I keep meeting people who sing and play acoustic guitar in cafés and at home, and who carry far too much kit. I'd like us to make a combo amplifier for them that comes with its own stand, about 3,000 a year. One channel takes a microphone or a guitar, the other a guitar. Each has its own level, bass, middle, treble and reverb, with one master volume. The player reads and sets them from above, and they mustn't get knocked in the car. Backing music comes from a phone, wirelessly or by a 3.5 mm lead. 3.5 mm headphones must silence the speaker, and a house mixer gets both an XLR and a 6.35 mm feed. Mains is 100 to 240 V through a standard C14 inlet. I want 150 W into the speaker, right down to the guitar's low E at 82 Hz.

You carry it in one hand, so without the stand keep it under 12.5 kg and inside 470 wide, 260 deep and 440 mm high, counting everything that sticks out. It has to survive being snatched up with 320 N. On the stand, the middle of the speaker should be at least 500 mm off the floor and lean back 3 to 8 degrees. The whole thing gets a 600 by 400 mm patch of floor and must stay upright on a 10 degree slope. The stand packs down without tools.

It lives indoors and should look like furniture. We're a woodworking shop that also folds sheet metal and assembles electronics. Our panel router cuts from one side only. The deburring tumbler takes only small parts, and we have no machine for brushing edges.

---

**What the limits leave for the speaker**

The height limit of 440 mm sets the speaker. A 12 inch frame is about 310 mm across and a 10 inch one 260. With the 10 inch speaker the cabinet is 419 by 229 by 356, and feet and handle bring the height to 400. The larger frame adds 50 and makes 450, which is too much. An 8 inch cone has about 64% of the area, so it must travel half as far again for the same low E. I take a bought 10 inch, 8 ohm, 150 W speaker.

An open back would let front and rear waves cancel at low E, so the box is closed. Its air is about 14 litres by estimate, damped with wadding.

Controls on the front above the speaker would need about 78 mm more height: 478, over the limit. I cut a notch 306 by 78 in the rear of the top board and lay the control panel under it, facing up. The panel lies 19 mm below the tops of the corner rails and the knobs rise 15.5, so they stay 3.5 mm under cover.

**Keeping the sockets out of the speaker's air**

Sockets and shafts leak, so the electronics get a compartment of their own. A rectangular one, 134 deep, 206 high and 319 wide, would cost 8.8 litres. Only the panel needs depth and only the rear plate needs height, so a partition sloping at 57 degrees does the job for 4.4. It and its two cheeks are 9 mm plywood, glued in. The speaker lead passes through a rubber bush.

Panel and rear plate are one folded sheet of 2 mm 5052 aluminium. It is too big for the tumbler, so its edges are brushed by hand; one piece means one such job. The panel runs on 46 mm under the top board to screen the preamplifier, with a corner cut away over the radio's antenna.

**150 W without the weight**

150 W into 8 ohm is 34.6 V, or 49 V peak. A bridged Class D stage reaches that from one 51 V rail. A linear amplifier would need a transformer of about 2.5 kg, where the bought 200 W switching supply weighs 0.47; that alone would break the mass limit. The chip's heat crosses a 10 by 50 mm aluminium bar, 25 mm long, to the rear plate. If a tenth of the output is lost, 15 W, the bar itself drops about 5 degrees (0.3 K/W over its full section) and the pad on the chip at least 11 (0.75 mm at 12 W/mK over 6.1 × 14 mm). The plate's rise over the room is still to be worked out. The headphone jack is to hold the power stage in reset.

**The shell**

Boards are 18 mm mahogany, quarter-sawn. Plain rebated corners would show end grain and take the knocks on the faces. I use four corner rails instead, rounded to 10 mm and standing 1 mm proud. Each board ends in a tongue 10 thick and 9 long that lies behind the rail's arm. The rails are profiled from square stock and the boards routed with open rebates. The price is that the rails are glued across the boards' grain, so the cabinet wants indoor humidity, and the stress from the seasons' movement has yet to be calculated.

Baffle (15 mm) and back (12 mm) are plywood with through cuts only, which suits the one-sided router. They are glued and screwed to pine cleats. The speaker unscrews from the front and the chassis, once the handle is off, from the rear, so neither repair breaks a glue joint. The cloth grille sits on hook-and-loop pads and comes off by a leather tab.

**The snatch**

One hand means one handle over the middle. I choose a leather strap, 24 by 4, folded round two die-cast zinc bridges 152 apart. Pulled at a single point, it slopes at least 30 degrees, so each half carries at most 160/0.5 = 320 N. Following that load down:

- Strap at the rivet hole: 320/(20 × 4) = 4 MPa.
- Tail past its rivet, without the stitches: 160/(2 × 10 × 4) = 2 MPa.
- Bridge bar, 5.5 mm, taken as simply supported: about 95 MPa, under half of zinc's yield.
- Screws: the inward pull levers each bridge foot about its edge, 138 × 12.5/5.75 = 300 N, plus 80 N of lift. That is 43 MPa in an M4.
- Top board across the bridge holes: 160 × 114.5/7,450 mm³ = 2.5 MPa.
- Glue lap from rail to side board: 160/(9 × 227) = 0.08 MPa.

The front screws go into pronged nuts in the top board. The rear ones go into nuts clinched to the chassis, so they also draw the panel up against the wood.

**A stand that doesn't tip**

Legs screwed straight into the cabinet would need about 28 mm of wood for their slanted inserts, and the bottom board has 18. So the stand has its own 32 mm platform, which keeps about 3.5 mm of wood over the rear inserts. The cabinet's rubber feet drop 5 mm into four pockets and cannot slide.

With vertical legs the front feet would stand only about 82 mm ahead of the centre of mass, which is about 540 high: it tips at 8.6 degrees. Splaying the legs 13 degrees and raking the front ones 4 would make that margin about 134 mm, or 14 degrees. That is enough for the slope, but a forward pull of 25 N at the control panel would still tip it (134 N × 134 mm over 735 mm). So I rake the front legs 11 degrees, which puts the feet 497 apart across and 363 front to back. The front margin is about 178 mm, or 18 degrees. All four legs are the same turned piece. The rear seats are raked further, which lowers the back and gives the tilt. Each leg has an M8 bolt and screws in by hand until its shoulder seats.

**Order of assembly**

Drive the pronged nuts into the top, glue the shell, then add cleats, blocks and partition. Fit feet, wadding and the baffle with its speaker, then the back and its label. Wire the chassis on the bench, plug in the speaker lead, slide the chassis in and screw it. The handle, already sewn and riveted, goes on next, and the grille last. The stand is built separately.

**Check against the brief**

- Size, 470 × 260 × 440: met at 419 × 235 × 400, over rocker, feet and strap.
- Mass, 12.5 kg: met at about 11.2. Mahogany is 3.2, plywood 2.4, pine 0.6, speaker 3.2, and chassis, electronics and fittings the rest.
- 320 N snatch: met by the figures above, against some 20 MPa for leather, 240 for a soft steel screw, 60 for mahogany and 5 for wood glue.
- 150 W down to low E: missed. It should hold through the middle of the range. A 150 W sine draws 300 W at its peaks, though, and at 82 Hz these last long enough to sag the 200 W supply; I estimate 125 W there. The mean draw is only 150 + 15 = 165 W, so before release the 51 V rail must get reservoir capacitors that carry the peaks and that the supply can start into. Each peak takes about 0.19 J more than the supply gives, so 1 V of sag needs some 3,800 µF (0.19 J over 50.5 V × 1 V). Their final value and place, and how the supply starts and limits with them, have to be worked out; the model doesn't have them yet. In a very hot room the limiter may also hold the output a little below 150 W. Both are to be tested.
- Speaker height, 500 mm: met at about 575. Tilt, 3 to 8 degrees: met at 4.
- Floor patch, 600 × 400: met at about 520 × 390.
- 10 degree slope: met, tipping at about 18.
- Stand apart without tools: met.
- Controls, sockets and mains range: provided. The circuits for headphone muting, reverb and radio aren't in the model yet and must be designed before release. Radio settings and limiter level are to be tested.
- 3,000 a year: not shown. Routing, turning, folding, moulding and die-casting suit it, but the hours for each amplifier, hand-brushed edges included, must be set against the shop's.

One weak spot is lessened but not cured: a forward pull of about 33 N at the control panel tips amplifier and stand (134 N × 178 mm over 726 mm). That could drop them on a child. The legs are alike, so the rear feet move back as the front ones move forward, and together they already fill the depth of the floor patch to within about 12 mm. So a label on the back, below the mains switch, warns against leaving the amplifier on its stand near small children. Before release a pull test must also show if the cabinet needs a catch; the model has none. Neither label nor catch stops the stand tipping, so the danger stays open: the brief's author must be asked for a deeper floor patch, and the answer isn't in.

Weak spots still open: the rocker and rear jack stand about 5 mm proud of the rails, so the cabinet must not lie on its back until the rails' rear ends get feet of 8 mm. The speaker's magnet has no opening to outside air, so its coil's heat at 150 W needs a calculation. The inlet's lower tabs have 20 to 24 mm behind them where 25 is advised, so their wires turn upward and need right-angled terminals.

design.py (build123d, millimetres) builds the pieces and their assembly, and ends with product, the parts list, where each made piece names the folder of its shop programs. Its other words: bodies: what moves as one, the first standing still; joins: how the copies of a body hold; joints: a tree, each at 0 in the pose drawn; holds_by: the pair that keeps a setting, or hand, or load; cables: drawn only; order: each copy with the way it comes from, and how far; show: about six seconds of the product at work; in_place: wound, tied or threaded where it sits; yearly: how many are made in a year; spec: the ratings, loads, sizes and flows of such a product. Part 1 of 2:

FILE: design.py
"""Two-channel 150 W amplifier for acoustic guitar and voice, in a mahogany cabinet on a four-legged stand."""
from math import acos, cos, degrees, radians, sin, tan

from build123d import *


# Cabinet: x from its middle, y from its front, z from its underside
WIDTH, DEPTH, HEIGHT = 419, 229, 356
BOARD, PROUD, EASE = 18, 1, 2  # the rails stand proud of the boards; edges are eased
RAIL, RAIL_R, TONGUE_L, TONGUE_T = 28, 10, 9, 10
WALL = BOARD + PROUD
INNER_W, INNER_H, BOARD_W = WIDTH - 2 * WALL, HEIGHT - 2 * WALL, DEPTH - 2 * PROUD
NOTCH_W, NOTCH_D, NOTCH_R = 306, 78, 5
CLEAT_W, CLEAT_D, BLOCK_L = 22, 25, 75  # cleats, and a glue block under each ear of the top board
PILOT, CLEAR, PLAY = 2.5, 4.5, 0.5  # holes for 3.5 mm screws; play of the panels in the shell
LONG_PITCH, UPRIGHT_PITCH = 84, 74  # four screws in each cleat, their heads clear of the grille's staples and tab
CLEAT_X, CLEAT_Z = (INNER_W - CLEAT_W) / 2, (INNER_H - CLEAT_W) / 2
FOOT_X, FOOT_Y, FOOT_D, FOOT_H, FOOT_SEAT, FOOT_PILOT = 168, 92, 20, 10, 2.8, 13

# Grille, baffle and speaker
GRILLE_Y, GRILLE_W, GRILLE_H, CLOTH = 9, 379, 314, 0.5
FRAME_T, FRAME_HOLE, WRAP, FASTENER, FASTENER_T = 9, 270, 18, 20, 4
BAFFLE_T, BACK_T = 15, 12
LABEL, LABEL_AT = (80, 40, 0.5), (-120, -95)  # on the back, below the mains switch
SPEAKER_RIM, SPEAKER_BOLTS, SPEAKER_HOLE, SPEAKER_FLANGE = 260, 246, 228, 3  # 10 inch frame
TAB_X, TAB_W, TAB_T, TAB_UP, TAB_L = 152, 19, 1.5, 20, GRILLE_Y + FRAME_T + CLOTH
BADGE_AT, BADGE_D, BADGE_RIM, BADGE_BAR, BADGE_BAR_H, BADGE_T = (123, -93), 71, 3.5, 68, 31, 3
BADGE_PINS, BADGE_PIN_D, BADGE_PIN_L = [(-12, -12), (22, 0)], 3, 8
TEE_BARREL = 5.5  # hole for an M4 pronged nut

# The electronics have a compartment of their own, outside the speaker's sealed air: a sloping partition on two cheeks
PARTITION_W, PARTITION_T, PARTITION_SLOPE, PARTITION_REBATE = INNER_W - 2 * CLEAT_W, 9, 57, 3
COMPARTMENT_W, COMPARTMENT_D = PARTITION_W - 2 * PARTITION_T, 134  # clear, under the top board
PARTITION_L, STEEP = COMPARTMENT_D / cos(radians(PARTITION_SLOPE)), tan(radians(PARTITION_SLOPE))
PARTITION_END = PARTITION_L + (PARTITION_T - 2) * STEEP  # its sharper bevel is blunted to 2
BUSH_AT, BUSH_HOLE = (-110, 85), 10  # for the speaker's lead, at the end away from the mains

# Handle: x from its middle, z from the top board
LOOP_X, LOOP_Y, LOOP_BAR, LOOP_H, LOOP_FOOT_D, LOOP_FOOT_T, LOOP_LEAN, LOOP_BEND = 76, 23.5, 5.5, 12.5, 11.5, 3.5, 10, 3.5
STRAP_W, STRAP_T, STRAP_H = 24, 4, 33.5
ARCH_R, ARCH_A, WAIST_L, WAIST_R, WAIST_A, EYE_R = 110, 22, 22, 10, 28, 7
RIVET_AT, RIVET_D, PAD_L, STITCH = 18.5, 4, 8.5, 5  # along the waist from the arch's end, so that each tail runs 2.5 d past its rivet; stitch pitch
LAP = STRAP_T + 0.1
EYE_L = (EYE_R * (1 + cos(radians(WAIST_A))) - WAIST_R * (1 - cos(radians(WAIST_A))) - LAP) / sin(radians(WAIST_A))
TAIL_L = WAIST_L - PAD_L + (WAIST_R + EYE_R) * sin(radians(WAIST_A)) + EYE_L * cos(radians(WAIST_A))

# Control panel: x from its middle, y from the rear face
SHEET, BEND_R, PANEL_W, PANEL_D = 2, 2, COMPARTMENT_W - 2 * PLAY, 124  # it runs on under the top board and screens the whole preamplifier
ANTENNA_CUT, CUT_R = (103, 24), 3  # its front right corner is cut away over the radio's antenna
PANEL_NUTS, PANEL_NUT_HOLE = [(x, LOOP_Y - BOARD_W / 2) for x in (-LOOP_X, LOOP_X)], 7.4  # the handle's rear screws draw it up to the top board
CHANNEL_X, KNOB_PITCH, MASTER_X, FRONT_ROW, REAR_ROW, MINI_X = (-120.5, -12), 31.75, 125, -51.5, -21, 95
KNOBS = {f"{name} {channel}": (x + column * KNOB_PITCH, y) for channel, x in zip("AB", CHANNEL_X) for name, column, y in
         [("level", 0, FRONT_ROW), ("bass", 1, FRONT_ROW), ("middle", 2, FRONT_ROW), ("treble", 1, REAR_ROW), ("reverb", 2, REAR_ROW)]}
KNOBS["master"] = MASTER_X, FRONT_ROW
COMBO_AT, JACK_AT, LAMP_AT = (CHANNEL_X[0], REAR_ROW), (CHANNEL_X[1], -23), (MASTER_X, REAR_ROW)
MINI_JACKS, LED_AT, BUTTON_AT = [(MINI_X, -12.5), (MINI_X, -29.5)], (MINI_X, -43.5), (MINI_X, FRONT_ROW)
TICKS, TICK_R, TICK_L, TICK_W, TURN = 11, 11, 3, 0.45, 300
TICK_PLACES = PolarLocations(TICK_R, TICKS, 90 - TURN / 2, TURN, endpoint=True).local_locations
KNOB_D, KNOB_H, KNOB_NOSE, KNOB_TAIL, KNOB_LIFT, KNOB_GRIP = 16.5, 14.5, 12, 11.5, 1, 6
SHAFT_D, SHAFT_L, SPLINES, SPLINE_L, SPLINE_H, POT_H = 6, 15, 18, 7, 0.3, 10  # 9 mm potentiometer with a split, splined shaft
POT_PINS, POT_LUGS, PIN_HOLE, LUG_HOLE = [(x, -7.5) for x in (-2.5, 0, 2.5)], [(-4.8, 0), (4.8, 0)], 1.1, 2.2
XLR_HOLE, XLR_SCREWS, DIRECT_DEEP, COMBO_DEEP = 22, [(-9.9, 9.9), (9.9, -9.9)], 19.5, 25  # XLR sockets of the A size
XLR_PINS = [(-3.81, 0), (3.81, 0), (0, -3.81)]  # a male's ground, hot and cold, seen from its mouth
COMBO_TAGS = [(-x, y) for x, y in XLR_PINS] + [(x, 7) for x in (-6, 6)]  # a female's are mirrored; then its jack's tip, and its sleeve bridged to the switch
JACK = dict(body=(16, 19, 25), neck=9.5, long=8, bore=6.45, nut=12.7, tags=[(-4, 6), (4, 6), (0, -6)])  # for 6.35 mm plugs: tip, switch, sleeve
JACK_WASHER = 9.6, 15, 1
MINI = dict(body=(9, 10, POT_H), neck=6, long=4.5, bore=3.6, nut=8,
            tags=[(x, y) for y in (3.6, 0.5) for x in (-2.8, 2.8)] + [(0, -4)])  # for 3.5 mm plugs: tip, ring, a switch on each, sleeve
BUTTON_PINS, LED_PINS = [(x, y) for y in (2.25, -2.25) for x in (-3.25, 3.25)], [(-1.27, 0), (1.27, 0)]
PCB, PCB_HOLE, PREAMP_W, PREAMP_FRONT, PREAMP_REAR = 1.6, 3.5, 280, -122, -5
PREAMP_BAYS = [(-141, -104), (-23, -1), (111, 141)]  # room for both inputs and the lamp
BAY_Y, PREAMP_POSTS = -36, [(x, -88) for x in (-132, -44, 44, 132)]
PREAMP_PLUGS = {"input A": -112, "input B": -14, "link": 40, "lamp": 128}  # upright headers under the board
PLUG_Y, XH_HIGH, LEAD_R = PREAMP_FRONT + 9.2, 9.8, 30  # their row and height with the plug in; the screened leads bend on 6 d or so

# Rear plate, as seen from behind: x from its middle, y from the control panel
CHASSIS_W, PLATE_H, PLATE_SHOULDER, PLATE_LAP, HEM_PITCH = INNER_W - 2 * PLAY, 206, 8, 24, 100  # wider than the panel below its shoulders
INLET_AT, INLET_CUT, INLET_R = (-132, -130), (27.5, 47.5), 1.5  # IEC 60320 C14
EARTH_AT, BOND_AT, LUG_T, FLANGE_NUT_H = (-100, -95), (-84, -95), 0.75, 4.6  # a stud each for the inlet's earth and the supply's
CLIP_AT, CLIP_REACH, CLIP_H = (-92, -140), 11, 3.9  # the stud of the mains wires' clip
SUPPLY_AT, SUPPLY, SUPPLY_HOLES = (25, -150), (194, 55, 26), [(x, y) for x in (-75, 75) for y in (-15, 15)]
OUTPUT_AT, OUTPUT, OUTPUT_GAP = (30, -80), (160, 70), JACK["body"][2]
OUTPUT_POSTS = [(x, y) for x in (-75, 75) for y in (-30, 30)]  # from the output board's middle
LINE_AT, CHIP_AT = (-50, 18), (0, 0)
DIRECT_AT = -95, OUTPUT_AT[1] + LINE_AT[1]  # too shallow to reach the board, it stands beside it on a lead
SPREADER, SPREADER_HOLES, SPREADER_BAY, SPREADER_THREAD, CHIP_H, CHIP_PAD = (10, 50), [(0, -20), (0, 20)], 30, 9, 1.1, 0.75
OUTPUT_PLUGS = {"supply": -14, "speaker": 12, "link": -9, "direct": 13}  # along its short edges
XH_DEEP, XH_PITCH, VH_DEEP, MSTB_DEEP = 9.2, 2.5, 14.9, 10  # side-entry wire headers, from mouth to pins

# Stand: x and y from the platform's middle
PLATFORM, PLATFORM_R, PLATFORM_GAP, TILT = (425, 235, 32), 3, 4, 4
POCKET_D, POCKET = FOOT_D + 2, FOOT_H - PLATFORM_GAP - PROUD
LEG_L, LEG_TOP, LEG_END, LEG_NECK, LEG_R = 387, 38, 24, 25, 4
LEG_X, LEG_Y, SPLAY, FRONT_RAKE = 163, 70, 13, -11  # the feet nearly fill the depth of the floor patch
SEAT_D, SEAT_SINK, BOLT_PILOT, BOLT_DEEP = 39, 7.5, 6, 54  # M8 hanger bolts
INSERT_HOLE, INSERT_DEEP = 13.5, 20  # the M8 x 18 insert's pilot hole in hardwood
GLIDE_R, GLIDE_H, GLIDE_STEM, GLIDE_DEEP = 10, 4, 5, 12
REACH = (LEG_L + GLIDE_H - GLIDE_R) * cos(radians(SPLAY))
# Four like legs; the rear ones are raked further, which tilts the platform
REAR_RAKE = TILT + degrees(acos(cos(radians(FRONT_RAKE - TILT)) - 2 * LEG_Y * sin(radians(TILT)) / REACH))
LEG_SEATS = [Location((s * LEG_X, y, SEAT_SINK), (rake, -s * SPLAY, 0)) for y, rake in ((-LEG_Y, FRONT_RAKE), (LEG_Y, REAR_RAKE)) for s in (-1, 1)]

# Hole patterns
LONG_HOLES, UPRIGHT_HOLES = ([(k - 1.5) * pitch for k in range(4)] for pitch in (LONG_PITCH, UPRIGHT_PITCH))
SIDE_SCREWS = [(s * CLEAT_X, z) for z in UPRIGHT_HOLES for s in (-1, 1)]
BAFFLE_SCREWS = [(x, s * CLEAT_Z) for s in (-1, 1) for x in LONG_HOLES] + SIDE_SCREWS
BACK_SCREWS = BAFFLE_SCREWS[:4] + SIDE_SCREWS
PANEL_Z = INNER_H / 2  # above the cabinet's middle
BACK_NOTCH_Z = PANEL_Z - PLATE_H + PLATE_LAP
HEM_SCREWS = [(x, UPRIGHT_HOLES[1]) for x in (-HEM_PITCH, 0, HEM_PITCH)]
PLATE_SCREWS = SIDE_SCREWS[2:] + HEM_SCREWS
HANDLE_SCREWS = [(x, y) for y in (-LOOP_Y, LOOP_Y) for x in (-LOOP_X, LOOP_X)]
FEET = [(x, y) for x in (-FOOT_X, FOOT_X) for y in (-FOOT_Y, FOOT_Y)]
SPEAKER_SCREWS = [(p.position.X, p.position.Y) for p in PolarLocations(SPEAKER_BOLTS / 2, 4, 45)]
UP, DOWN = (Align.CENTER, Align.CENTER, Align.MIN), (Align.CENTER, Align.CENTER, Align.MAX)


def about(centre, points):
    return [(centre[0] + x, centre[1] + y) for x, y in points]


# Holes by diameter
PANEL_HOLES = {7.8: [*KNOBS.values(), BUTTON_AT], XLR_HOLE: [COMBO_AT], 3.2: about(COMBO_AT, XLR_SCREWS), 3.6: [LED_AT], 10: [JACK_AT], 6.6: MINI_JACKS, 16.5: [LAMP_AT]}
PLATE_HOLES = {CLEAR: about((0, -PANEL_Z), PLATE_SCREWS) + about(SUPPLY_AT, SUPPLY_HOLES), 10: about(OUTPUT_AT, [LINE_AT]), XLR_HOLE: [DIRECT_AT],
               3.2: about(DIRECT_AT, XLR_SCREWS), 3.6: about(OUTPUT_AT, OUTPUT_POSTS + SPREADER_HOLES)}
PANEL_REAMED, PLATE_REAMED = {4.2: PREAMP_POSTS, PANEL_NUT_HOLE: PANEL_NUTS}, {4: [EARTH_AT, BOND_AT, CLIP_AT]}  # for self-clinching standoffs, nuts and studs
PREAMP_HOLES = {PCB_HOLE: PREAMP_POSTS, PIN_HOLE: [p for at in KNOBS.values() for p in about(at, POT_PINS)] + about(BUTTON_AT, BUTTON_PINS),
                LUG_HOLE: [p for at in KNOBS.values() for p in about(at, POT_LUGS)], 1.3: [p for at in MINI_JACKS for p in about(at, MINI["tags"])], 0.9: about(LED_AT, LED_PINS)}
OUTPUT_HOLES = {PCB_HOLE: OUTPUT_POSTS + SPREADER_HOLES, 1.3: about(LINE_AT, JACK["tags"])}


def pierced(outline, holes):
    """A flat outline less round holes, given as {diameter: places}."""
    with BuildSketch() as flat:
        add(outline)
        for d, places in holes.items():
            with Locations(*places):
                Circle(d / 2, mode=Mode.SUBTRACT)
    return flat.sketch


def slab(sketch, thickness):
    with BuildPart() as part:
        add(sketch)
        extrude(sketch, amount=thickness, dir=(0, 0, 1))
    return part.part


def turned(*profile):
    """A solid of revolution about z from (radius, z) corners."""
    with BuildPart() as part:
        with BuildSketch(Plane.XZ):
            Polygon(*profile, align=None)
        revolve(axis=Axis.Z)
    return part.part


# The shell. A board lies on its inner face, its grain along x.
def board_outline(length, notched=False):
    with BuildSketch() as outline:
        Rectangle(length, BOARD_W)
        if notched:
            with Locations((0, BOARD_W / 2)):
                RectangleRounded(NOTCH_W, 2 * NOTCH_D, NOTCH_R, mode=Mode.SUBTRACT)
    return outline.sketch


def shell_board(length, notched=False):
    with BuildPart() as board:
        extrude(board_outline(length, notched), amount=BOARD)
        inner, *_, outer = board.edges().filter_by(lambda e: abs(e.center().X) < length / 2 - 1).group_by(Axis.Z)
        fillet(outer + inner.group_by(Axis.Y)[0], EASE)
        with Locations((-length / 2, 0, TONGUE_T), (length / 2, 0, TONGUE_T)):
            Box(2 * TONGUE_L, DEPTH, BOARD, align=UP, mode=Mode.SUBTRACT)
    return board.part


def make_side_board():
    return shell_board(INNER_H)


def make_top_board():
    with BuildPart() as top:
        add(shell_board(INNER_W, notched=True))
        with Locations(*HANDLE_SCREWS):
            Hole(TEE_BARREL / 2)
    return top.part


def make_bottom_board():
    with BuildPart() as bottom:
        add(shell_board(INNER_W))
        with Locations((0, 0, BOARD)), Locations(*FEET):
            Cylinder(PILOT / 2, FOOT_PILOT, align=DOWN, mode=Mode.SUBTRACT)
    return bottom.part


def make_corner_rail():
    step = WALL - TONGUE_T
    with BuildPart() as rail:
        with BuildSketch(Plane.XZ) as section:
            Polygon((0, 0), (RAIL, 0), (RAIL, step), (WALL, step), (WALL, WALL), (step, WALL), (step, RAIL), (0, RAIL), align=None)
            fillet(section.vertices().sort_by_distance((0, 0))[0], RAIL_R)
        extrude(amount=DEPTH / 2, both=True)
        outer = rail.edges().filter_by(Plane.XZ).filter_by(lambda e: min(e.center().X, e.center().Z) < step / 2 and e.length > step + 1)
        fillet(outer, EASE)
    return rail.part


def cleat(length, holes):
    with BuildPart() as strip:
        Box(length, CLEAT_W, CLEAT_D, align=UP)
        with Locations(*[(x, 0, CLEAT_D) for x in holes]):
            Hole(PILOT / 2)
    return strip.part


def make_long_cleat():
    return cleat(INNER_W, LONG_HOLES)


def make_upright_cleat():
    return cleat(INNER_H - 2 * CLEAT_W, UPRIGHT_HOLES)


def make_glue_block():
    with BuildPart() as block:
        Box(BLOCK_L, CLEAT_W, CLEAT_W, align=UP)
    return block.part


# Flat panels. Baffle and back are drawn about the cabinet's middle.
def make_baffle():
    holes = {SPEAKER_HOLE: [(0, 0)], TEE_BARREL: SPEAKER_SCREWS, CLEAR: BAFFLE_SCREWS}
    return slab(pierced(Rectangle(INNER_W - 2 * PLAY, INNER_H - 2 * PLAY), holes), BAFFLE_T)


def make_back():
    with BuildSketch() as outline:
        Rectangle(INNER_W - 2 * PLAY, INNER_H - 2 * PLAY)
        with Locations((0, PANEL_Z)):
            RectangleRounded(COMPARTMENT_W, 2 * (PANEL_Z - BACK_NOTCH_Z), 8, mode=Mode.SUBTRACT)
    return slab(pierced(outline.sketch, {CLEAR: BACK_SCREWS, PILOT: HEM_SCREWS}), BACK_T)


def make_partition():
    """y runs down the face that looks at the electronics; the bevelled edges lie on the top board and the back."""
    with BuildPart() as partition:
        with BuildSketch(Plane.YZ):
            Polygon((0, 0), (-PARTITION_T / STEEP, -PARTITION_T), (PARTITION_L + PARTITION_T * STEEP, -PARTITION_T), (PARTITION_L, 0), align=None)
        extrude(amount=PARTITION_W / 2, both=True)
        with Locations((-PARTITION_W / 2, 0), (PARTITION_W / 2, 0)):  # rebates for the cheeks
            Box(2 * PARTITION_T, 3 * PARTITION_L, 2 * PARTITION_REBATE, mode=Mode.SUBTRACT)
        split(bisect_by=Plane.XZ.offset(-PARTITION_END))
        with Locations(BUSH_AT):
            Hole(BUSH_HOLE / 2)
    return partition.part


def make_partition_cheek():
    """x runs forward under the top board, y down the back."""
    reach = COMPARTMENT_D + PARTITION_REBATE / sin(radians(PARTITION_SLOPE))
    return slab(Polygon((0, 0), (reach, 0), (0, reach * STEEP), align=None), PARTITION_T)


# The grille
def make_grille_frame():
    holes = {FRAME_HOLE: [(0, 0)], BADGE_PIN_D: about(BADGE_AT, BADGE_PINS)}
    return slab(pierced(RectangleRounded(GRILLE_W, GRILLE_H, 2), holes), FRAME_T)


def wrapped_band(span, width, lip_width):
    """Cloth that crosses the frame along x, turns round both its edges and lies on its back."""
    with BuildPart() as band:
        with BuildSketch(Plane.XZ), Locations((0, FRAME_T / 2)):
            RectangleRounded(span + 2 * CLOTH, FRAME_T + 2 * CLOTH, 2 * CLOTH)
            RectangleRounded(span, FRAME_T, CLOTH, mode=Mode.SUBTRACT)
        extrude(amount=width / 2, both=True)
        Box(span - 2 * WRAP, width, 2, mode=Mode.SUBTRACT)
        if lip_width < width:  # the corners are notched
            with Locations((0, -width / 2), (0, width / 2)):
                Box(span + 4, width - lip_width, 2 * (CLOTH + 1), mode=Mode.SUBTRACT)
    return band.part


def make_grille_cloth():
    with BuildPart() as cloth:
        add(wrapped_band(GRILLE_W, GRILLE_H - 2 * CLOTH, GRILLE_H - 2 * WRAP - 4))
        add(wrapped_band(GRILLE_H, GRILLE_W - 2 * CLOTH, GRILLE_W), rotation=(0, 0, 90))
        with Locations(*[(x, y, FRAME_T) for x, y in about(BADGE_AT, BADGE_PINS)]):
            Cylinder(BADGE_PIN_D / 2, 2, mode=Mode.SUBTRACT)
    return cloth.part


def make_pull_tab():
    with BuildPart() as tab:
        with BuildSketch(Plane.YZ) as section:
            Polygon((-TAB_L, 0), (0, 0), (0, TAB_UP), (TAB_T, TAB_UP), (TAB_T, -TAB_T), (-TAB_L, -TAB_T), align=None)
            fillet(section.vertices().sort_by_distance((TAB_T, -TAB_T))[0], 2 * TAB_T)
            fillet(section.vertices().sort_by_distance((0, 0))[0], TAB_T)
        extrude(amount=TAB_W / 2, both=True)
    return tab.part


def make_badge():
    with BuildPart() as badge:
        with BuildSketch():
            Circle(BADGE_D / 2)
            RectangleRounded(BADGE_BAR, BADGE_BAR_H, 2, align=(Align.MAX, Align.CENTER))
        extrude(amount=BADGE_T, taper=3)
        with Locations((0, 0, BADGE_T)):
            Cone(BADGE_D / 2 - BADGE_RIM - 0.3, BADGE_D / 2 - BADGE_RIM, 1.2, align=DOWN, mode=Mode.SUBTRACT)
        with Locations(*BADGE_PINS):
            Cone(BADGE_PIN_D / 2 - 0.1, BADGE_PIN_D / 2 + 0.04, BADGE_PIN_L, align=DOWN)
    return badge.part


# The handle
def strap_line():
    """The middle of the leather from the crown to one end: arch, waist, eye, and the tail that lies under the waist."""
    with BuildLine(Plane.XZ) as line:
        JernArc((0, STRAP_H), (1, 0), ARCH_R, -ARCH_A)
    edges, way = [line.edges()[0]], -ARCH_A
    for length, radius, angle in [(WAIST_L, WAIST_R, WAIST_A), (EYE_L, EYE_R, -180 - WAIST_A), (TAIL_L, 0, 0)]:
        start, heading = edges[-1] @ 1, edges[-1] % 1
        edges.append(Edge.make_line(start, start + heading * length))
        if angle:
            end = edges[-1] @ 1
            axis = Axis(end + Vector(-heading.Z, 0, heading.X) * (radius if angle > 0 else -radius), (0, -1, 0))
            edges.append(Edge.make_tangent_arc(end, heading, Vector(Vertex(end).rotate(axis, angle))))
    return Wire(edges)


def on_strap(distance):
    """A place on the strap's middle, so far from the crown, with z out of the leather's face."""
    line = strap_line()
    way = line.tangent_at(distance / line.length)
    return Location(Plane(line @ (distance / line.length), x_dir=way, z_dir=(-way.Z, 0, way.X)))


RIVET_PLACE = on_strap(ARCH_R * radians(ARCH_A) + RIVET_AT)


def make_strap():
    with BuildPart() as strap:
        with BuildSketch(Plane.YZ), Locations((0, STRAP_H)):
            Rectangle(STRAP_W, STRAP_T)
        sweep(path=strap_line())
        with Locations(RIVET_PLACE):
            Cylinder(RIVET_D / 2, 4 * STRAP_T, mode=Mode.SUBTRACT)
        mirror(about=Plane.YZ)
    return strap.part


def make_strap_pad():
    with BuildPart() as pad:
        with BuildSketch(Plane.YZ), Locations((0, STRAP_H - STRAP_T)):
            Rectangle(STRAP_W, STRAP_T)
        sweep(path=strap_line().trim(0, (ARCH_R * radians(ARCH_A) + PAD_L - 0.5) / strap_line().length))
        mirror(about=Plane.YZ)
    return pad.part

def make_stitching():
    with BuildPart() as thread:  # sewn after folding, through strap, pad and tails; only the outer stitches are drawn
        with Locations(*[on_strap((k + 0.5) * STITCH) for k in range(int(strap_line().length / STITCH))]), Locations(*[(0, s * (STRAP_W / 2 - 3), STRAP_T / 2) for s in (-1, 1)]):
            Cylinder(0.45, 0.75 * STITCH, rotation=(0, 90, 0))
        mirror(about=Plane.YZ)
    return thread.part


def loop_line(low):
    """The middle of the loop's bar, as (y, z) from one foot to the other, beginning at the height low."""
    foot, lean = LOOP_Y - LOOP_FOOT_D / 2, sin(radians(LOOP_LEAN)) / cos(radians(LOOP_LEAN))
    return [(s * (foot - z * lean), z) for s, z in ((-1, low), (-1, LOOP_H), (1, LOOP_H), (1, low))]

def make_strap_loop():
    with BuildPart() as loop:
        with BuildLine(Plane.YZ) as path:
            FilletPolyline(*loop_line(-2), radius=LOOP_BEND)
        with BuildSketch(Plane(path.line @ 0, z_dir=path.line % 0)):
            Circle(LOOP_BAR / 2)
        sweep()
        split(bisect_by=Plane.XY)
        with Locations((0, -LOOP_Y), (0, LOOP_Y)):
            Cone(LOOP_FOOT_D / 2, LOOP_FOOT_D / 2 - 0.3, LOOP_FOOT_T, align=UP)
            add(turned((0, 0), (2.2, 0), (2.25, LOOP_FOOT_T - 2.25), (4.5, LOOP_FOOT_T), (4.9, LOOP_H), (0, LOOP_H)), mode=Mode.SUBTRACT)
    return loop.part


# The chassis and what is made for it
def antenna_cut():
    with BuildSketch() as cut, Locations((PANEL_W / 2, -PANEL_D)):
        RectangleRounded(2 * ANTENNA_CUT[0], 2 * ANTENNA_CUT[1], CUT_R)
    return cut.sketch


def make_chassis():
    with BuildPart() as chassis:
        with BuildSketch(Plane.YZ) as section:
            Polygon((0, 0), (-PANEL_D, 0), (-PANEL_D, -SHEET), (-SHEET, -SHEET), (-SHEET, -PLATE_H), (0, -PLATE_H), align=None)
            fillet(section.vertices().sort_by_distance((0, 0))[0], BEND_R + SHEET)
            fillet(section.vertices().sort_by_distance((-SHEET, -SHEET))[0], BEND_R)
        extrude(amount=CHASSIS_W / 2, both=True)
        with BuildSketch(Plane(BEHIND)), Locations((-CHASSIS_W / 2, 0), (CHASSIS_W / 2, 0)):
            RectangleRounded(CHASSIS_W - PANEL_W, 2 * PLATE_SHOULDER, CUT_R)
        extrude(amount=-PANEL_D, mode=Mode.SUBTRACT)
        extrude(antenna_cut(), amount=-SHEET, mode=Mode.SUBTRACT)
        for face, holes in ((Plane.XY, PANEL_HOLES | PANEL_REAMED), (Plane(BEHIND), PLATE_HOLES | PLATE_REAMED)):
            with BuildSketch(face):
                for d, places in holes.items():
                    with Locations(*places):
                        Circle(d / 2)
            extrude(amount=-SHEET, mode=Mode.SUBTRACT)
        with BuildSketch(Plane(BEHIND)), Locations(INLET_AT):
            RectangleRounded(*INLET_CUT, INLET_R)
        extrude(amount=-SHEET, mode=Mode.SUBTRACT)
        with BuildSketch(), Locations(*KNOBS.values()), Locations(*TICK_PLACES):
            Rectangle(TICK_L, TICK_W)
        extrude(amount=-0.3, mode=Mode.SUBTRACT)
    return chassis.part


def splines(radius):
    return [Vector(radius - k % 2 * SPLINE_H, 0).rotate(Axis.Z, k * 180 / SPLINES) for k in range(2 * SPLINES)]


def make_knob():
    seat = SHAFT_L - SHEET - KNOB_LIFT
    with BuildPart() as knob:
        with BuildSketch(Plane.XZ):
            with BuildLine():
                Polyline((3.5, KNOB_H - 1.2), (0, KNOB_H - 1.2), (0, 0), (KNOB_D / 2, 0), (KNOB_D / 2 - 0.2, 5))
                TangentArc((KNOB_D / 2 - 0.2, 5), (3.5, KNOB_H - 1.2), tangent=(-0.2, 5))
            make_face()
        revolve(axis=Axis.Z)
        for z, tail, nose, tail_w, nose_w in ((0, KNOB_TAIL, KNOB_NOSE, 9, 4), (KNOB_H, KNOB_TAIL - 4, KNOB_NOSE - 4, 5, 3)):  # the pointer
            with BuildSketch(Plane.XY.offset(z)) as pointer:
                Polygon((-tail_w / 2, -tail), (tail_w / 2, -tail), (nose_w / 2, nose), (-nose_w / 2, nose), align=None)
                fillet(pointer.vertices(), 1)
        loft()
        with BuildSketch(Plane.XZ.offset(-KNOB_NOSE)):  # the index line
            Polygon((0, KNOB_H - 0.6), (0.6, KNOB_H), (-0.6, KNOB_H), align=None)
        extrude(amount=KNOB_NOSE - 4, mode=Mode.SUBTRACT)
        add(turned((0, 0), (6.5, 0), (6.3, 5), (5.4, 8.5), (4.4, 8.5), (4.2, 3), (0, 3)), mode=Mode.SUBTRACT)  # cored round the hub
        Cone(SHAFT_D / 2 + 0.3, SHAFT_D / 2 + 0.1, seat - KNOB_GRIP, align=UP, mode=Mode.SUBTRACT)
        with BuildSketch(Plane.XY.offset(seat)):  # grips the 6 mm shaft by its 18 splines
            Polygon(*splines(SHAFT_D / 2 - 0.04), align=None)
        extrude(amount=-KNOB_GRIP, taper=-0.55, mode=Mode.SUBTRACT)
    return knob.part


def preamp_outline():
    with BuildSketch() as outline:
        with Locations((0, PREAMP_FRONT)):
            Rectangle(PREAMP_W, PREAMP_REAR - PREAMP_FRONT, align=(Align.CENTER, Align.MIN))
        for left, right in PREAMP_BAYS:
            with Locations((left, BAY_Y)):
                Rectangle(right - left, -BAY_Y, align=(Align.MIN, Align.MIN), mode=Mode.SUBTRACT)
        fillet(outline.vertices(), 2)
    return outline.sketch


def output_outline():
    with BuildSketch() as outline:
        RectangleRounded(*OUTPUT, 2)
    return outline.sketch


def make_preamp_board():
    return slab(pierced(preamp_outline(), PREAMP_HOLES), PCB)


def make_output_board():
    return slab(pierced(output_outline(), OUTPUT_HOLES), PCB)


def make_heat_spreader():
    with BuildPart() as spreader:
        Box(*SPREADER, OUTPUT_GAP, align=UP)
        Box(SPREADER[0], SPREADER_BAY, CHIP_H + CHIP_PAD, align=UP, mode=Mode.SUBTRACT)
        with Locations(*SPREADER_HOLES):
            Hole(2.5 / 2)
            with Locations((0, 0, 0), (0, 0, OUTPUT_GAP)):
                Cylinder(3 / 2, 2 * SPREADER_THREAD, mode=Mode.SUBTRACT)  # M3
    return spreader.part


# The stand
def platform_outline():
    with BuildSketch() as outline:
        RectangleRounded(*PLATFORM[:2], PLATFORM_R + 1)
    return outline.sketch


def make_platform():
    with BuildPart() as platform:
        extrude(platform_outline(), amount=PLATFORM[2])
        fillet(platform.faces().filter_by(Plane.XY).edges(), PLATFORM_R)
        with Locations((0, 0, PLATFORM[2])), Locations(*FEET):
            Cylinder(POCKET_D / 2, POCKET, align=DOWN, mode=Mode.SUBTRACT)
        with Locations(*LEG_SEATS):
            Cylinder(SEAT_D / 2, 20, align=DOWN, mode=Mode.SUBTRACT)
            Cylinder(INSERT_HOLE / 2, INSERT_DEEP, align=UP, mode=Mode.SUBTRACT)
    return platform.part


def make_leg():
    with BuildPart() as leg:
        add(turned((0, 0), (LEG_TOP / 2, 0), (LEG_TOP / 2, -LEG_NECK), (LEG_END / 2, -LEG_L), (0, -LEG_L)))
        fillet(leg.edges().filter_by(GeomType.CIRCLE).sort_by(Axis.Z)[0], LEG_R)
        Cylinder(BOLT_PILOT / 2, BOLT_DEEP, align=DOWN, mode=Mode.SUBTRACT)
        with Locations((0, 0, -LEG_L)):
            Cylinder(GLIDE_STEM / 2, GLIDE_DEEP, align=UP, mode=Mode.SUBTRACT)
    return leg.part


# Bought: fasteners
def screw(d, length, head_d, head_h, point):
    """A pan-head screw with a cross recess."""
    with BuildPart() as part:
        add(turned((0, -length), (0.1 * d if point > 1 else 0.4 * d, -length), (d / 2, point - length), (d / 2, 0), (head_d / 2, 0),
                   (head_d / 2, head_h / 2), (0.3 * head_d, head_h), (0, head_h)))
        with Locations((0, 0, head_h)), PolarLocations(0, 2, angular_range=180):
            Box(0.5 * head_d, 0.12 * head_d, head_h, mode=Mode.SUBTRACT)
    return part.part


def nut(bore, flats, height):
    return slab(pierced(RegularPolygon(flats / 2, 6, major_radius=False), {bore: [(0, 0)]}), height)


def washer(bore, outside, thickness):
    return slab(pierced(Circle(outside / 2), {bore: [(0, 0)]}), thickness)


def make_flange_nut():
    with BuildPart() as part:
        add(turned((0, 0), (5, 0), (5, 0.8), (3.4, 1.5), (0, 1.5)))  # its teeth are left out
        with BuildSketch():
            RegularPolygon(3.5, 6, major_radius=False)
        extrude(amount=FLANGE_NUT_H)
        Hole(2)
    return part.part


def make_handle_screw():
    with BuildPart() as part:
        add(turned((0, -30), (1.6, -30), (2, -29.6), (2, -2.48), (4.48, 0), (0, 0)))
        with BuildSketch():
            RegularPolygon(1.25, 6, major_radius=False)
        extrude(amount=-1.8, mode=Mode.SUBTRACT)
    return part.part


def make_tee_nut():
    return turned((2, -6.9), (TEE_BARREL / 2, -6.9), (TEE_BARREL / 2, 0), (7.5, 0), (7.5, 1.1), (2, 1.1))  # prongs left out


def make_panel_nut():
    shank = PANEL_NUT_HOLE / 2  # the ring under its head sinks into the sheet; its thread floats 0.4 each way
    return turned((2, -1.4), (shank, -1.4), (shank, -0.8), (shank + 0.08, -0.8), (shank + 0.08, 0), (4.7, 0), (4.7, 3.3), (2, 3.3))


def make_lead_bush():
    return turned((2.5, -PARTITION_T - 1), (4.5, -PARTITION_T - 1), (BUSH_HOLE / 2 + 0.5, -PARTITION_T), (BUSH_HOLE / 2 + 0.5, 0), (7, 0), (7, 2), (2.5, 2))


def make_leg_insert():
    with BuildPart() as insert:
        add(turned((4, 0), (8, 0), (8, 17), (5.5, 18), (4, 18)))
        Box(16, 2, 3, align=UP, mode=Mode.SUBTRACT)
    return insert.part


def make_staple():
    with BuildPart() as part:
        with BuildSketch(Plane.XZ), Locations((0, 0.65)):
            Rectangle(12.8, 6, align=(Align.CENTER, Align.MAX))
            with Locations((0, -0.65)):
                Rectangle(11.5, 6, align=(Align.CENTER, Align.MAX), mode=Mode.SUBTRACT)
        extrude(amount=0.475, both=True)
    return part.part


def make_strap_rivet():
    """As set: the post is 3 longer than both layers of leather, and has spread inside the cap."""
    top, under = STRAP_T / 2, -STRAP_T / 2 - LAP
    with BuildPart() as part:
        add(turned((0, top + 2), (5, top + 2), (5, top), (RIVET_D / 2, top), (RIVET_D / 2, under), (4.5, under), (4.5, under - 1), (0, under - 1)))
        chamfer(part.edges().filter_by(GeomType.CIRCLE).sort_by(Axis.Z)[-1], 1.3)
        fillet(part.edges().filter_by(GeomType.CIRCLE).sort_by(Axis.Z)[-1], 4)
    return part.part


def make_glide():
    with BuildPart() as part:
        with Locations((0, 0, GLIDE_H - GLIDE_R)):
            Sphere(GLIDE_R)
        split(bisect_by=Plane.XY)
        Cylinder(GLIDE_STEM / 2 + 0.04, GLIDE_DEEP - 2, align=DOWN)  # its barbs, 0.3 proud, are drawn pressed flat
    return part.part


def make_cable_clip():
    """Holds the two mains wires together and clear of the boards."""
    with BuildPart() as clip:
        with BuildSketch(Plane.XZ), Locations((-CLIP_REACH, CLIP_H)):
            Circle(CLIP_H)
            with Locations((0, -CLIP_H)):
                Rectangle(CLIP_REACH + 5, 2.4, align=(Align.MIN, Align.MIN))
            Circle(CLIP_H - 1.2, mode=Mode.SUBTRACT)
        extrude(amount=5, both=True)
        Hole(2.2)
    return clip.part


def make_ring_terminal():
    with BuildPart() as part:
        with BuildSketch():
            Circle(4)
            Rectangle(8, 2.8, align=(Align.MIN, Align.CENTER))
            Circle(2.15, mode=Mode.SUBTRACT)
        extrude(amount=LUG_T)
        with Locations((7, 0, 2.2)):
            Cylinder(2.15, 10, rotation=(0, 90, 0), align=UP)
    return part.part


# Bought: controls and sockets. z = 0 is the face of the board or panel that each seats on.
def with_pins(body, pins, size, top, bottom=-3.5):
    with BuildPart() as part:
        add(body)
        with Locations((0, 0, bottom)), Locations(*pins):
            Box(*size, top - bottom, align=UP)
    return part.part


def make_potentiometer():
    with BuildPart() as body:
        Box(9.5, 10.6, POT_H, align=UP)
        with Locations((0, -6, 5)):
            Box(8.5, 4.5, 1.6)
        Cylinder(3.5, POT_H + 5, align=UP)
        with Locations((0, 0, POT_H - 2)):
            Cylinder(SHAFT_D / 2 + 0.06, 10, align=UP, mode=Mode.SUBTRACT)
    return with_pins(with_pins(body.part, POT_PINS, (0.9, 0.5), 5), POT_LUGS, (0.8, 1.8), POT_H)


def make_potentiometer_shaft():
    with BuildPart() as shaft:
        with BuildSketch(Plane.XY.offset(POT_H + SHAFT_L)):
            Polygon(*splines(SHAFT_D / 2), align=None)
            Rectangle(1, 2 * SHAFT_D, mode=Mode.SUBTRACT)
        extrude(amount=-SPLINE_L)
        with Locations((0, 0, POT_H + SHAFT_L - SPLINE_L)):
            Cylinder(SHAFT_D / 2, SHAFT_L - SPLINE_L + 1.8, align=DOWN)
    return shaft.part


def jack_socket(body, neck, long, bore, tags, **_):
    with BuildPart() as part:
        Box(*body, align=DOWN)
        Cylinder(neck / 2, long, align=UP)
        with Locations((0, 0, long)):
            CounterSinkHole(bore / 2, bore / 2 + 0.3, long + body[2] - 0.5)
    return with_pins(part.part, tags, (1.1, 0.4), -body[2], -body[2] - 4)


def xlr_body(contacts, tags, deep):
    with BuildPart() as part:
        Box(25, 25, deep, align=DOWN)
        Cylinder(XLR_HOLE / 2 - 0.2, SHEET + 0.7, align=UP)
        with Locations(*XLR_SCREWS):
            Cylinder(1.1, 10, align=DOWN, mode=Mode.SUBTRACT)
        with BuildSketch(Plane.XY.offset(SHEET + 0.7)):
            Circle(9.6)
            add(contacts, mode=Mode.SUBTRACT)
        extrude(amount=-20, mode=Mode.SUBTRACT)
    return with_pins(part.part, tags, (1.2, 0.6), -deep, -deep - 4)


def make_combo_socket():
    contacts = pierced(Circle(7.9), {JACK["bore"]: [(0, 0)], 2.5: [(-5.4, 1), (5.4, 1), (0, -5.5)]})
    with BuildPart() as socket:
        add(xlr_body(contacts, COMBO_TAGS, COMBO_DEEP))
        add(make_combo_latch(), mode=Mode.SUBTRACT)
    return socket.part


def make_combo_latch():
    with BuildPart() as latch:
        with BuildSketch(Plane.YZ):
            Polygon((9.7, -4), (10.3, -4), (10.3, 6), (13.5, 7.5), (13.2, 8.1), (9.7, 6.4), align=None)
        extrude(amount=2, both=True)
        with Locations((0, 10, 4.7)):
            Box(9, 0.6, 2.6)
    return latch.part


def make_direct_socket():
    with BuildSketch() as pins, Locations(*XLR_PINS):
        Circle(1.2)
    return xlr_body(pins.sketch, XLR_PINS, DIRECT_DEEP)


def make_pairing_switch():
    return with_pins(Box(7, 6, 3.5, align=UP) - Pos(0, 0, 2) * Cylinder(1.85, 2, align=UP), BUTTON_PINS, (0.3, 0.7), 1)


def make_lamp_bezel():
    bezel = turned((0, -24), (8, -24), (8, 0), (10, 0), (10, 2), (8.8, 3), (7.2, 3), (7.2, 5), (8, 5), (8, 9), (7.4, 9.6), (6, 9.6), (6, 7), (0, 7))
    return with_pins(bezel, LAMP_TAGS, (0.5, 2.8), -24, -31)


def make_lamp_jewel():
    with BuildPart() as jewel:
        for z, r in ((9.6, 7), (12, 6.3), (14, 4.2), (15, 1.5)):
            with BuildSketch(Plane.XY.offset(z)):
                RegularPolygon(r, 12)
        loft(ruled=True)
        with Locations((0, 0, 7)):
            Cylinder(6, 2.6, align=UP)
    return jewel.part


# Bought: mains and speaker
def make_mains_inlet():
    with BuildPart() as inlet:
        Box(31, 51.5, 3, align=UP)
        with BuildSketch():
            RectangleRounded(INLET_CUT[0] - 0.4, INLET_CUT[1] - 0.4, 2.3)
        extrude(amount=-24)
        with BuildSketch(Plane.XZ):  # snaps
            Polygon((13.25, -SHEET - 0.1), (14.5, -SHEET - 0.1), (13.25, -SHEET - 7), align=None)
            mirror(about=Plane.YZ)
        extrude(amount=4, both=True)
        with BuildSketch(Plane.XY.offset(3)), Locations((0, -13.5)):
            Polygon((-12.3, -8.3), (12.3, -8.3), (12.3, 3.3), (7.3, 8.3), (-7.3, 8.3), (-12.3, 3.3), align=None)
        extrude(amount=-16.5, mode=Mode.SUBTRACT)
        with Locations((0, 14, 3)):  # the rocker's well
            Box(19.2, 13, 18, mode=Mode.SUBTRACT)
        with Locations((0, 0.3, 3)):  # the fuse drawer
            Box(24, 8, 1, mode=Mode.SUBTRACT)
    return with_pins(with_pins(inlet.part, INLET_TABS[:3], (2, 4), 1.5, -14), INLET_TABS, (0.8, 4.8), -24, -32)


def make_mains_rocker():
    with BuildPart() as rocker:
        with BuildSketch(Plane.XZ):
            Polygon((-8.8, 3.2), (0, 1.8), (8.8, 3.2), (8.2, -3), (-8.2, -3), align=None)
        extrude(amount=6.3, both=True)
    return rocker.part


def make_power_supply():
    length, width, height = SUPPLY
    with BuildPart() as supply:
        Box(length - 30, width, height, align=DOWN)
        Box(length, width - 15, 14, align=DOWN)
        with Locations(*[(x, y, -14) for x, y in SUPPLY_ENDS]):
            Cylinder(3.3, 2.5, align=DOWN)
        with Locations(*SUPPLY_HOLES):
            Cylinder(2, 5, align=DOWN, mode=Mode.SUBTRACT)
    return supply.part


def make_speaker_basket():
    rim, bowl = SPEAKER_RIM / 2, SPEAKER_HOLE / 2 - 1
    with BuildPart() as basket:
        add(turned((rim, 0), (rim, SPEAKER_FLANGE), (bowl - 1.5, SPEAKER_FLANGE), (bowl - 1.5, -15), (59, -68.5), (0, -68.5), (0, -70), (60, -70), (bowl, -16), (bowl, 0)))
        with PolarLocations(88, 6), Locations((0, 0, -42)):
            Box(50, 55, 36, mode=Mode.SUBTRACT)
        with Locations(*SPEAKER_SCREWS):
            Hole(2.5)
        with Locations(*SPEAKER_TAGS):
            Box(4.8, 0.8, 12, align=UP)
    return basket.part


def make_speaker_cone():
    edge = [(116, 0), (111, 0), (108, 3), (105, 0), (102, 3), (99, 0), (36, -54), (22, -45), (0, -41)]
    return turned(*[(r, z + SPEAKER_FLANGE) for r, z in edge], *[(r, z + SPEAKER_FLANGE + 0.8) for r, z in reversed(edge)])


INLET_TABS = [(-7, -15.5), (7, -15.5), (0, -11.5), (-4, 10.5), (4, 10.5), (-4, 17.5), (4, 17.5)]  # live, neutral, earth; switch in, switch out
SUPPLY_ENDS = [(-90, 0), (-90, -10), (-90, 10), (90, 5), (90, -5)]  # live, neutral, earth, plus, minus
SPEAKER_TAGS, LAMP_TAGS = [(-6, 76, -65), (6, 76, -65)], [(-3, 0), (3, 0)]

# Frames: the platform's underside, the cabinet's middle, and the outer faces of control panel and rear plate
STAND = Pos(0, 0, GLIDE_R - (Rot(-TILT, 0, 0) * LEG_SEATS[0] * Pos(0, 0, GLIDE_R - GLIDE_H - LEG_L)).position.Z) * Rot(-TILT, 0, 0)
CABINET = STAND * Pos(0, 0, PLATFORM[2] + PLATFORM_GAP + HEIGHT / 2)
PANEL = CABINET * Pos(0, BOARD_W / 2, PANEL_Z)
BEHIND, FLIP = Rot(90, 180, 0), Rot(180, 0, 0)
PLATE = PANEL * BEHIND
TOP, BOTTOM = CABINET * Pos(0, 0, INNER_H / 2), CABINET * Pos(0, 0, -INNER_H / 2) * Rot(0, 180, 0)
HANDLE = TOP * Pos(0, 0, BOARD)
FRAME = CABINET * Pos(0, GRILLE_Y + FRAME_T - DEPTH / 2, 0) * Rot(90, 0, 0)
BAFFLE = FRAME * Pos(0, 0, -FASTENER_T - BAFFLE_T)
SPEAKER = BAFFLE * Pos(0, 0, BAFFLE_T)
BACK = PLATE * Pos(0, -PANEL_Z, -SHEET - BACK_T)
FRONT_CLEATS, REAR_CLEATS = BAFFLE * Pos(0, 0, -CLEAT_D), BACK * Pos(0, 0, -CLEAT_D)

UNDER_TOP = TOP * Pos(0, BOARD_W / 2 - SHEET - BACK_T)  # where the back's inner face meets the top board
PARTITION = UNDER_TOP * Pos(0, -COMPARTMENT_D) * Rot(-PARTITION_SLOPE, 0, 0)
PREAMP, UNDER_PANEL = PANEL * Pos(0, 0, -SHEET - POT_H), PANEL * Pos(0, 0, -SHEET)
SOCKETS = PLATE * Pos(*OUTPUT_AT, -SHEET)
AMPLIFIER = SOCKETS * Pos(0, 0, -OUTPUT_GAP)

INLET, POWER, DIRECT = PLATE * Pos(*INLET_AT), PLATE * Pos(*SUPPLY_AT, -SHEET), PLATE * Pos(*DIRECT_AT, -SHEET)
EARTH, BOND, CLIP = (PLATE * Pos(*at, -SHEET) * FLIP for at in (EARTH_AT, BOND_AT, CLIP_AT))
ROCKER = INLET * Pos(0, 14, 2)
TAB = FRAME * Pos(TAB_X, -GRILLE_H / 2 - CLOTH, -CLOTH) * Rot(-90, 0, 0)
STAPLES = [FRAME * Pos(x, s * (GRILLE_H - WRAP) / 2, -CLOTH) * FLIP for x in (-170, -100, -30, 30, 100, 175) for s in (-1, 1)]
STAPLES += [FRAME * Pos(s * (GRILLE_W - WRAP) / 2, z, -CLOTH) * FLIP * Rot(0, 0, 90) for z in (-126, -74, 0, 74, 126) for s in (-1, 1)]


def spread(frame, places, part, z=0, turn=Rot(0, 0, 0)):
    return [frame * Pos(x, y, z) * turn * part for x, y in places]


if __name__ == "__main__":
    long_cleat, upright_cleat, tee_nut, staple = make_long_cleat(), make_upright_cleat(), make_tee_nut(), make_staple()
    rail, side, cheek, leg, loop, rivet = make_corner_rail(), make_side_board(), make_partition_cheek(), make_leg(), make_strap_loop(), make_strap_rivet()
    long_screw, short_screw, socket_screw = screw(3.5, 35, 6.6, 2.9, 2.8), screw(3.5, 13, 6.6, 2.9, 2.8), screw(2.9, 9.5, 5.5, 2.4, 2.3)
    m3, ring, block = screw(3, 8, 5.6, 2.4, 0.4), make_ring_terminal(), make_glue_block()
    jack, jack_washer, jack_nut = jack_socket(**JACK), washer(*JACK_WASHER), nut(JACK["neck"], JACK["nut"], 2)
    jacks = [UNDER_PANEL * Pos(*JACK_AT), SOCKETS * Pos(*LINE_AT)]
    insert, glide, flange_nut, stud = make_leg_insert(), make_glide(), make_flange_nut(), turned((0, 0), (2, 0), (2, 11.5), (1.6, 12), (0, 12))
    bolt = turned((0, 18), (3.3, 18), (4, 17.3), (4, 0), (3, 0), (3, -1), (4, -2), (4, -47), (0, -52))
    foot = turned((2.15, 0), (FOOT_D / 2, 0), (8.6, FOOT_H - 1), (7.6, FOOT_H), (4.5, FOOT_H), (4.5, FOOT_SEAT), (2.15, FOOT_SEAT))
    assembly = Compound(children=[
        BOTTOM * make_bottom_board(),  # Bottom board-1
        TOP * make_top_board(),  # Top board-1
        *[CABINET * Rot(0, a, 0) * Pos(0, 0, INNER_W / 2) * side for a in (-90, 90)],  # Side board
        *[CABINET * Pos(x * WIDTH / 2, 0, z * HEIGHT / 2) * Rot(0, a, 0) * rail for x, z, a in ((-1, -1, 0), (1, -1, -90), (-1, 1, 90), (1, 1, 180))],  # Corner rail
        *[frame * Pos(0, z) * long_cleat for frame, z in ((FRONT_CLEATS, -CLEAT_Z), (REAR_CLEATS, -CLEAT_Z), (FRONT_CLEATS, CLEAT_Z))],  # Long cleat
        *[frame * Pos(s * CLEAT_X, 0) * Rot(0, 0, 90) * upright_cleat for frame, s in ((FRONT_CLEATS, -1), (FRONT_CLEATS, 1), (REAR_CLEATS, 1), (REAR_CLEATS, -1))],  # Upright cleat
        *[UNDER_TOP * Pos(s * CLEAT_X, -BLOCK_L / 2, -CLEAT_W) * Rot(0, 0, 90) * block for s in (-1, 1)],  # Glue block
        PARTITION * make_partition(),  # Partition-1
        *[UNDER_TOP * Pos(x, 0) * Rot(0, 90, -90) * cheek for x in (-PARTITION_W / 2, COMPARTMENT_W / 2)],  # Partition cheek
        PARTITION * Pos(*BUSH_AT) * make_lead_bush(),  # Lead bush-1
        *spread(BOTTOM, FEET, foot, BOARD),  # Rubber foot
        *spread(BOTTOM, FEET, short_screw, BOARD + FOOT_SEAT),  # Short screw
        *[HANDLE * Pos(x, 0) * loop for x in (-LOOP_X, LOOP_X)],  # Strap loop
        *spread(HANDLE, HANDLE_SCREWS, make_handle_screw(), LOOP_FOOT_T),  # Handle screw, thread lock
        HANDLE * make_strap(),  # Strap-1
        HANDLE * make_strap_pad(),  # Strap pad-1
        HANDLE * make_stitching(),  # Stitching-1
        *[HANDLE * Rot(0, 0, a) * RIVET_PLACE * rivet for a in (180, 0)],  # Strap rivet
        BOTTOM * Pos(0, 10) * Box(330, 115, 20, align=DOWN),  # Wadding-1
        BAFFLE * make_baffle(),  # Baffle-1
        *spread(BAFFLE, SPEAKER_SCREWS, tee_nut, 0, FLIP),  # Tee nut
        *spread(TOP, HANDLE_SCREWS[:2], tee_nut, 0, FLIP),  # Tee nut
        *spread(BAFFLE, BAFFLE_SCREWS, long_screw, BAFFLE_T),  # Long screw
        SPEAKER * make_speaker_basket(),  # Speaker basket-1
        SPEAKER * make_speaker_cone(),  # Speaker cone-1
        SPEAKER * turned((0, -70), (62, -70), (62, -77), (67, -77), (67, -97), (62, -97), (62, -104), (0, -104)),  # Speaker magnet-1
        *spread(SPEAKER, SPEAKER_SCREWS, screw(4, 20, 8, 3.1, 0.5), SPEAKER_FLANGE),  # Speaker screw, thread lock
        FRAME * make_grille_frame(),  # Grille frame-1
        FRAME * make_grille_cloth(),  # Grille cloth-1
        TAB * make_pull_tab(),  # Pull tab-1
        *[place * staple for place in STAPLES + [TAB * Pos(0, TAB_T, TAB_UP - z) * Rot(-90, 0, 0) for z in (4, 8)]],  # Staple
        FRAME * Pos(*BADGE_AT, FRAME_T + CLOTH) * make_badge(),  # Badge-1
        *spread(FRAME, [(x, z) for x in (-150, 150) for z in (-120, 120)], Box(FASTENER, FASTENER, FASTENER_T, align=DOWN)),  # Hook-and-loop pad
        BACK * make_back(),  # Back-1
        BACK * Pos(*LABEL_AT, BACK_T) * Box(*LABEL, align=UP),  # Warning label-1
        *spread(BACK, BACK_SCREWS[:6], long_screw, BACK_T),  # Long screw
        PANEL * make_chassis(),  # Chassis-1
        *spread(UNDER_PANEL, PANEL_NUTS, make_panel_nut(), 0, FLIP),  # Panel nut
        *spread(BACK, PLATE_SCREWS[:6], long_screw, BACK_T + SHEET),  # Long screw
        *spread(BACK, HEM_SCREWS, short_screw, BACK_T + SHEET),  # Short screw
        *spread(PANEL, PREAMP_POSTS, turned((1.5, 0), (2.1, 0), (2.1, SHEET + POT_H), (1.5, SHEET + POT_H)), 0, FLIP),  # Preamp standoff
        PREAMP * Pos(0, 0, -PCB) * make_preamp_board(),  # Preamp board-1
        *spread(PREAMP, PREAMP_POSTS, m3, -PCB, FLIP),  # Board screw, thread lock
        *spread(PREAMP, KNOBS.values(), make_potentiometer()),  # Potentiometer
        *spread(PREAMP, KNOBS.values(), make_potentiometer_shaft()),  # Potentiometer shaft
        *spread(PANEL, KNOBS.values(), nut(7, 10, 2)),  # Potentiometer nut
        *spread(PANEL, KNOBS.values(), make_knob(), KNOB_LIFT),  # Knob
        *spread(UNDER_PANEL, MINI_JACKS, jack_socket(**MINI)),  # Mini jack
        *spread(PANEL, MINI_JACKS, nut(MINI["neck"], MINI["nut"], 1.8)),  # Mini jack nut
        PREAMP * Pos(*BUTTON_AT) * make_pairing_switch(),  # Pairing switch-1
        PREAMP * Pos(*BUTTON_AT) * turned((0, 2.5), (1.75, 2.5), (1.75, 8), (3.5, 8), (3.5, 12.5), (3, 13), (0, 13)),  # Pairing button-1
        PREAMP * Pos(*LED_AT) * with_pins(turned((0, 8), (1.9, 8), (1.9, 9), (1.5, 9), (1.5, 12.4), (0.9, 13.2), (0, 13.5)), LED_PINS, (0.5, 0.5), 8),  # Pairing LED-1
        UNDER_PANEL * Pos(*COMBO_AT) * make_combo_socket(),  # Combo socket-1
        UNDER_PANEL * Pos(*COMBO_AT) * make_combo_latch(),  # Combo latch-1
        *spread(PANEL, about(COMBO_AT, XLR_SCREWS), socket_screw),  # Socket screw
        *[place * jack for place in jacks],  # Jack
        *[place * Pos(0, 0, SHEET) * jack_washer for place in jacks],  # Jack washer
        *[place * Pos(0, 0, SHEET + JACK_WASHER[2]) * jack_nut for place in jacks],  # Jack nut
        PANEL * Pos(*LAMP_AT) * make_lamp_bezel(),  # Pilot lamp-1
        PANEL * Pos(*LAMP_AT) * make_lamp_jewel(),  # Pilot lamp lens-1
        UNDER_PANEL * Pos(*LAMP_AT, -2.5) * nut(16, 19, 2.5),  # Pilot lamp nut-1
        AMPLIFIER * Pos(0, 0, -PCB) * make_output_board(),  # Output board-1
        AMPLIFIER * Pos(*CHIP_AT) * Box(6.1, 14, CHIP_H, align=UP),  # Amplifier chip-1
        AMPLIFIER * Pos(*CHIP_AT, CHIP_H) * Box(8, 16, 1, align=UP),  # Thermal pad-1
        AMPLIFIER * Pos(*CHIP_AT) * make_heat_spreader(),  # Heat spreader-1
        *spread(AMPLIFIER, OUTPUT_POSTS, nut(3, 5.5, OUTPUT_GAP)),  # Output standoff
        *spread(AMPLIFIER, OUTPUT_POSTS + SPREADER_HOLES, m3, -PCB, FLIP),  # Board screw, thread lock
        *spread(SOCKETS, OUTPUT_POSTS + SPREADER_HOLES, m3, SHEET),  # Board screw, thread lock
        DIRECT * make_direct_socket(),  # Direct socket-1
        *spread(DIRECT, XLR_SCREWS, socket_screw, SHEET),  # Socket screw
        POWER * make_power_supply(),  # Power supply-1
        *spread(POWER, SUPPLY_HOLES, screw(4, 6, 8, 3.1, 0.5), SHEET),  # Supply screw, thread lock
        INLET * make_mains_inlet(),  # Mains inlet-1
        ROCKER * Rot(0, -9, 0) * make_mains_rocker(),  # Mains rocker-1
        *[place * Pos(0, 0, -SHEET) * stud for place in (EARTH, BOND, CLIP)],  # Stud
        *[place * Rot(0, 0, a) * ring for place, a in ((EARTH, 180), (BOND, 90))],  # Earth terminal
        *[place * Pos(0, 0, LUG_T) * flange_nut for place in (EARTH, BOND)],  # Earth nut
        CLIP * make_cable_clip(),  # Cable clip-1
        CLIP * Pos(0, 0, 2.4) * nut(4, 7, 5),  # Lock nut-1
        STAND * make_platform(),  # Platform-1
        *[STAND * seat * insert for seat in LEG_SEATS],  # Leg insert
        *[STAND * seat * leg for seat in LEG_SEATS],  # Leg
        *[STAND * seat * bolt for seat in LEG_SEATS],  # Hanger bolt
        *[STAND * seat * Pos(0, 0, -LEG_L) * FLIP * glide for seat in LEG_SEATS],  # Glide
    ])


def made(name, material, finish):
    return {name: {"folder": name.lower().replace(" ", "_"), "material": material, "finish": finish}}
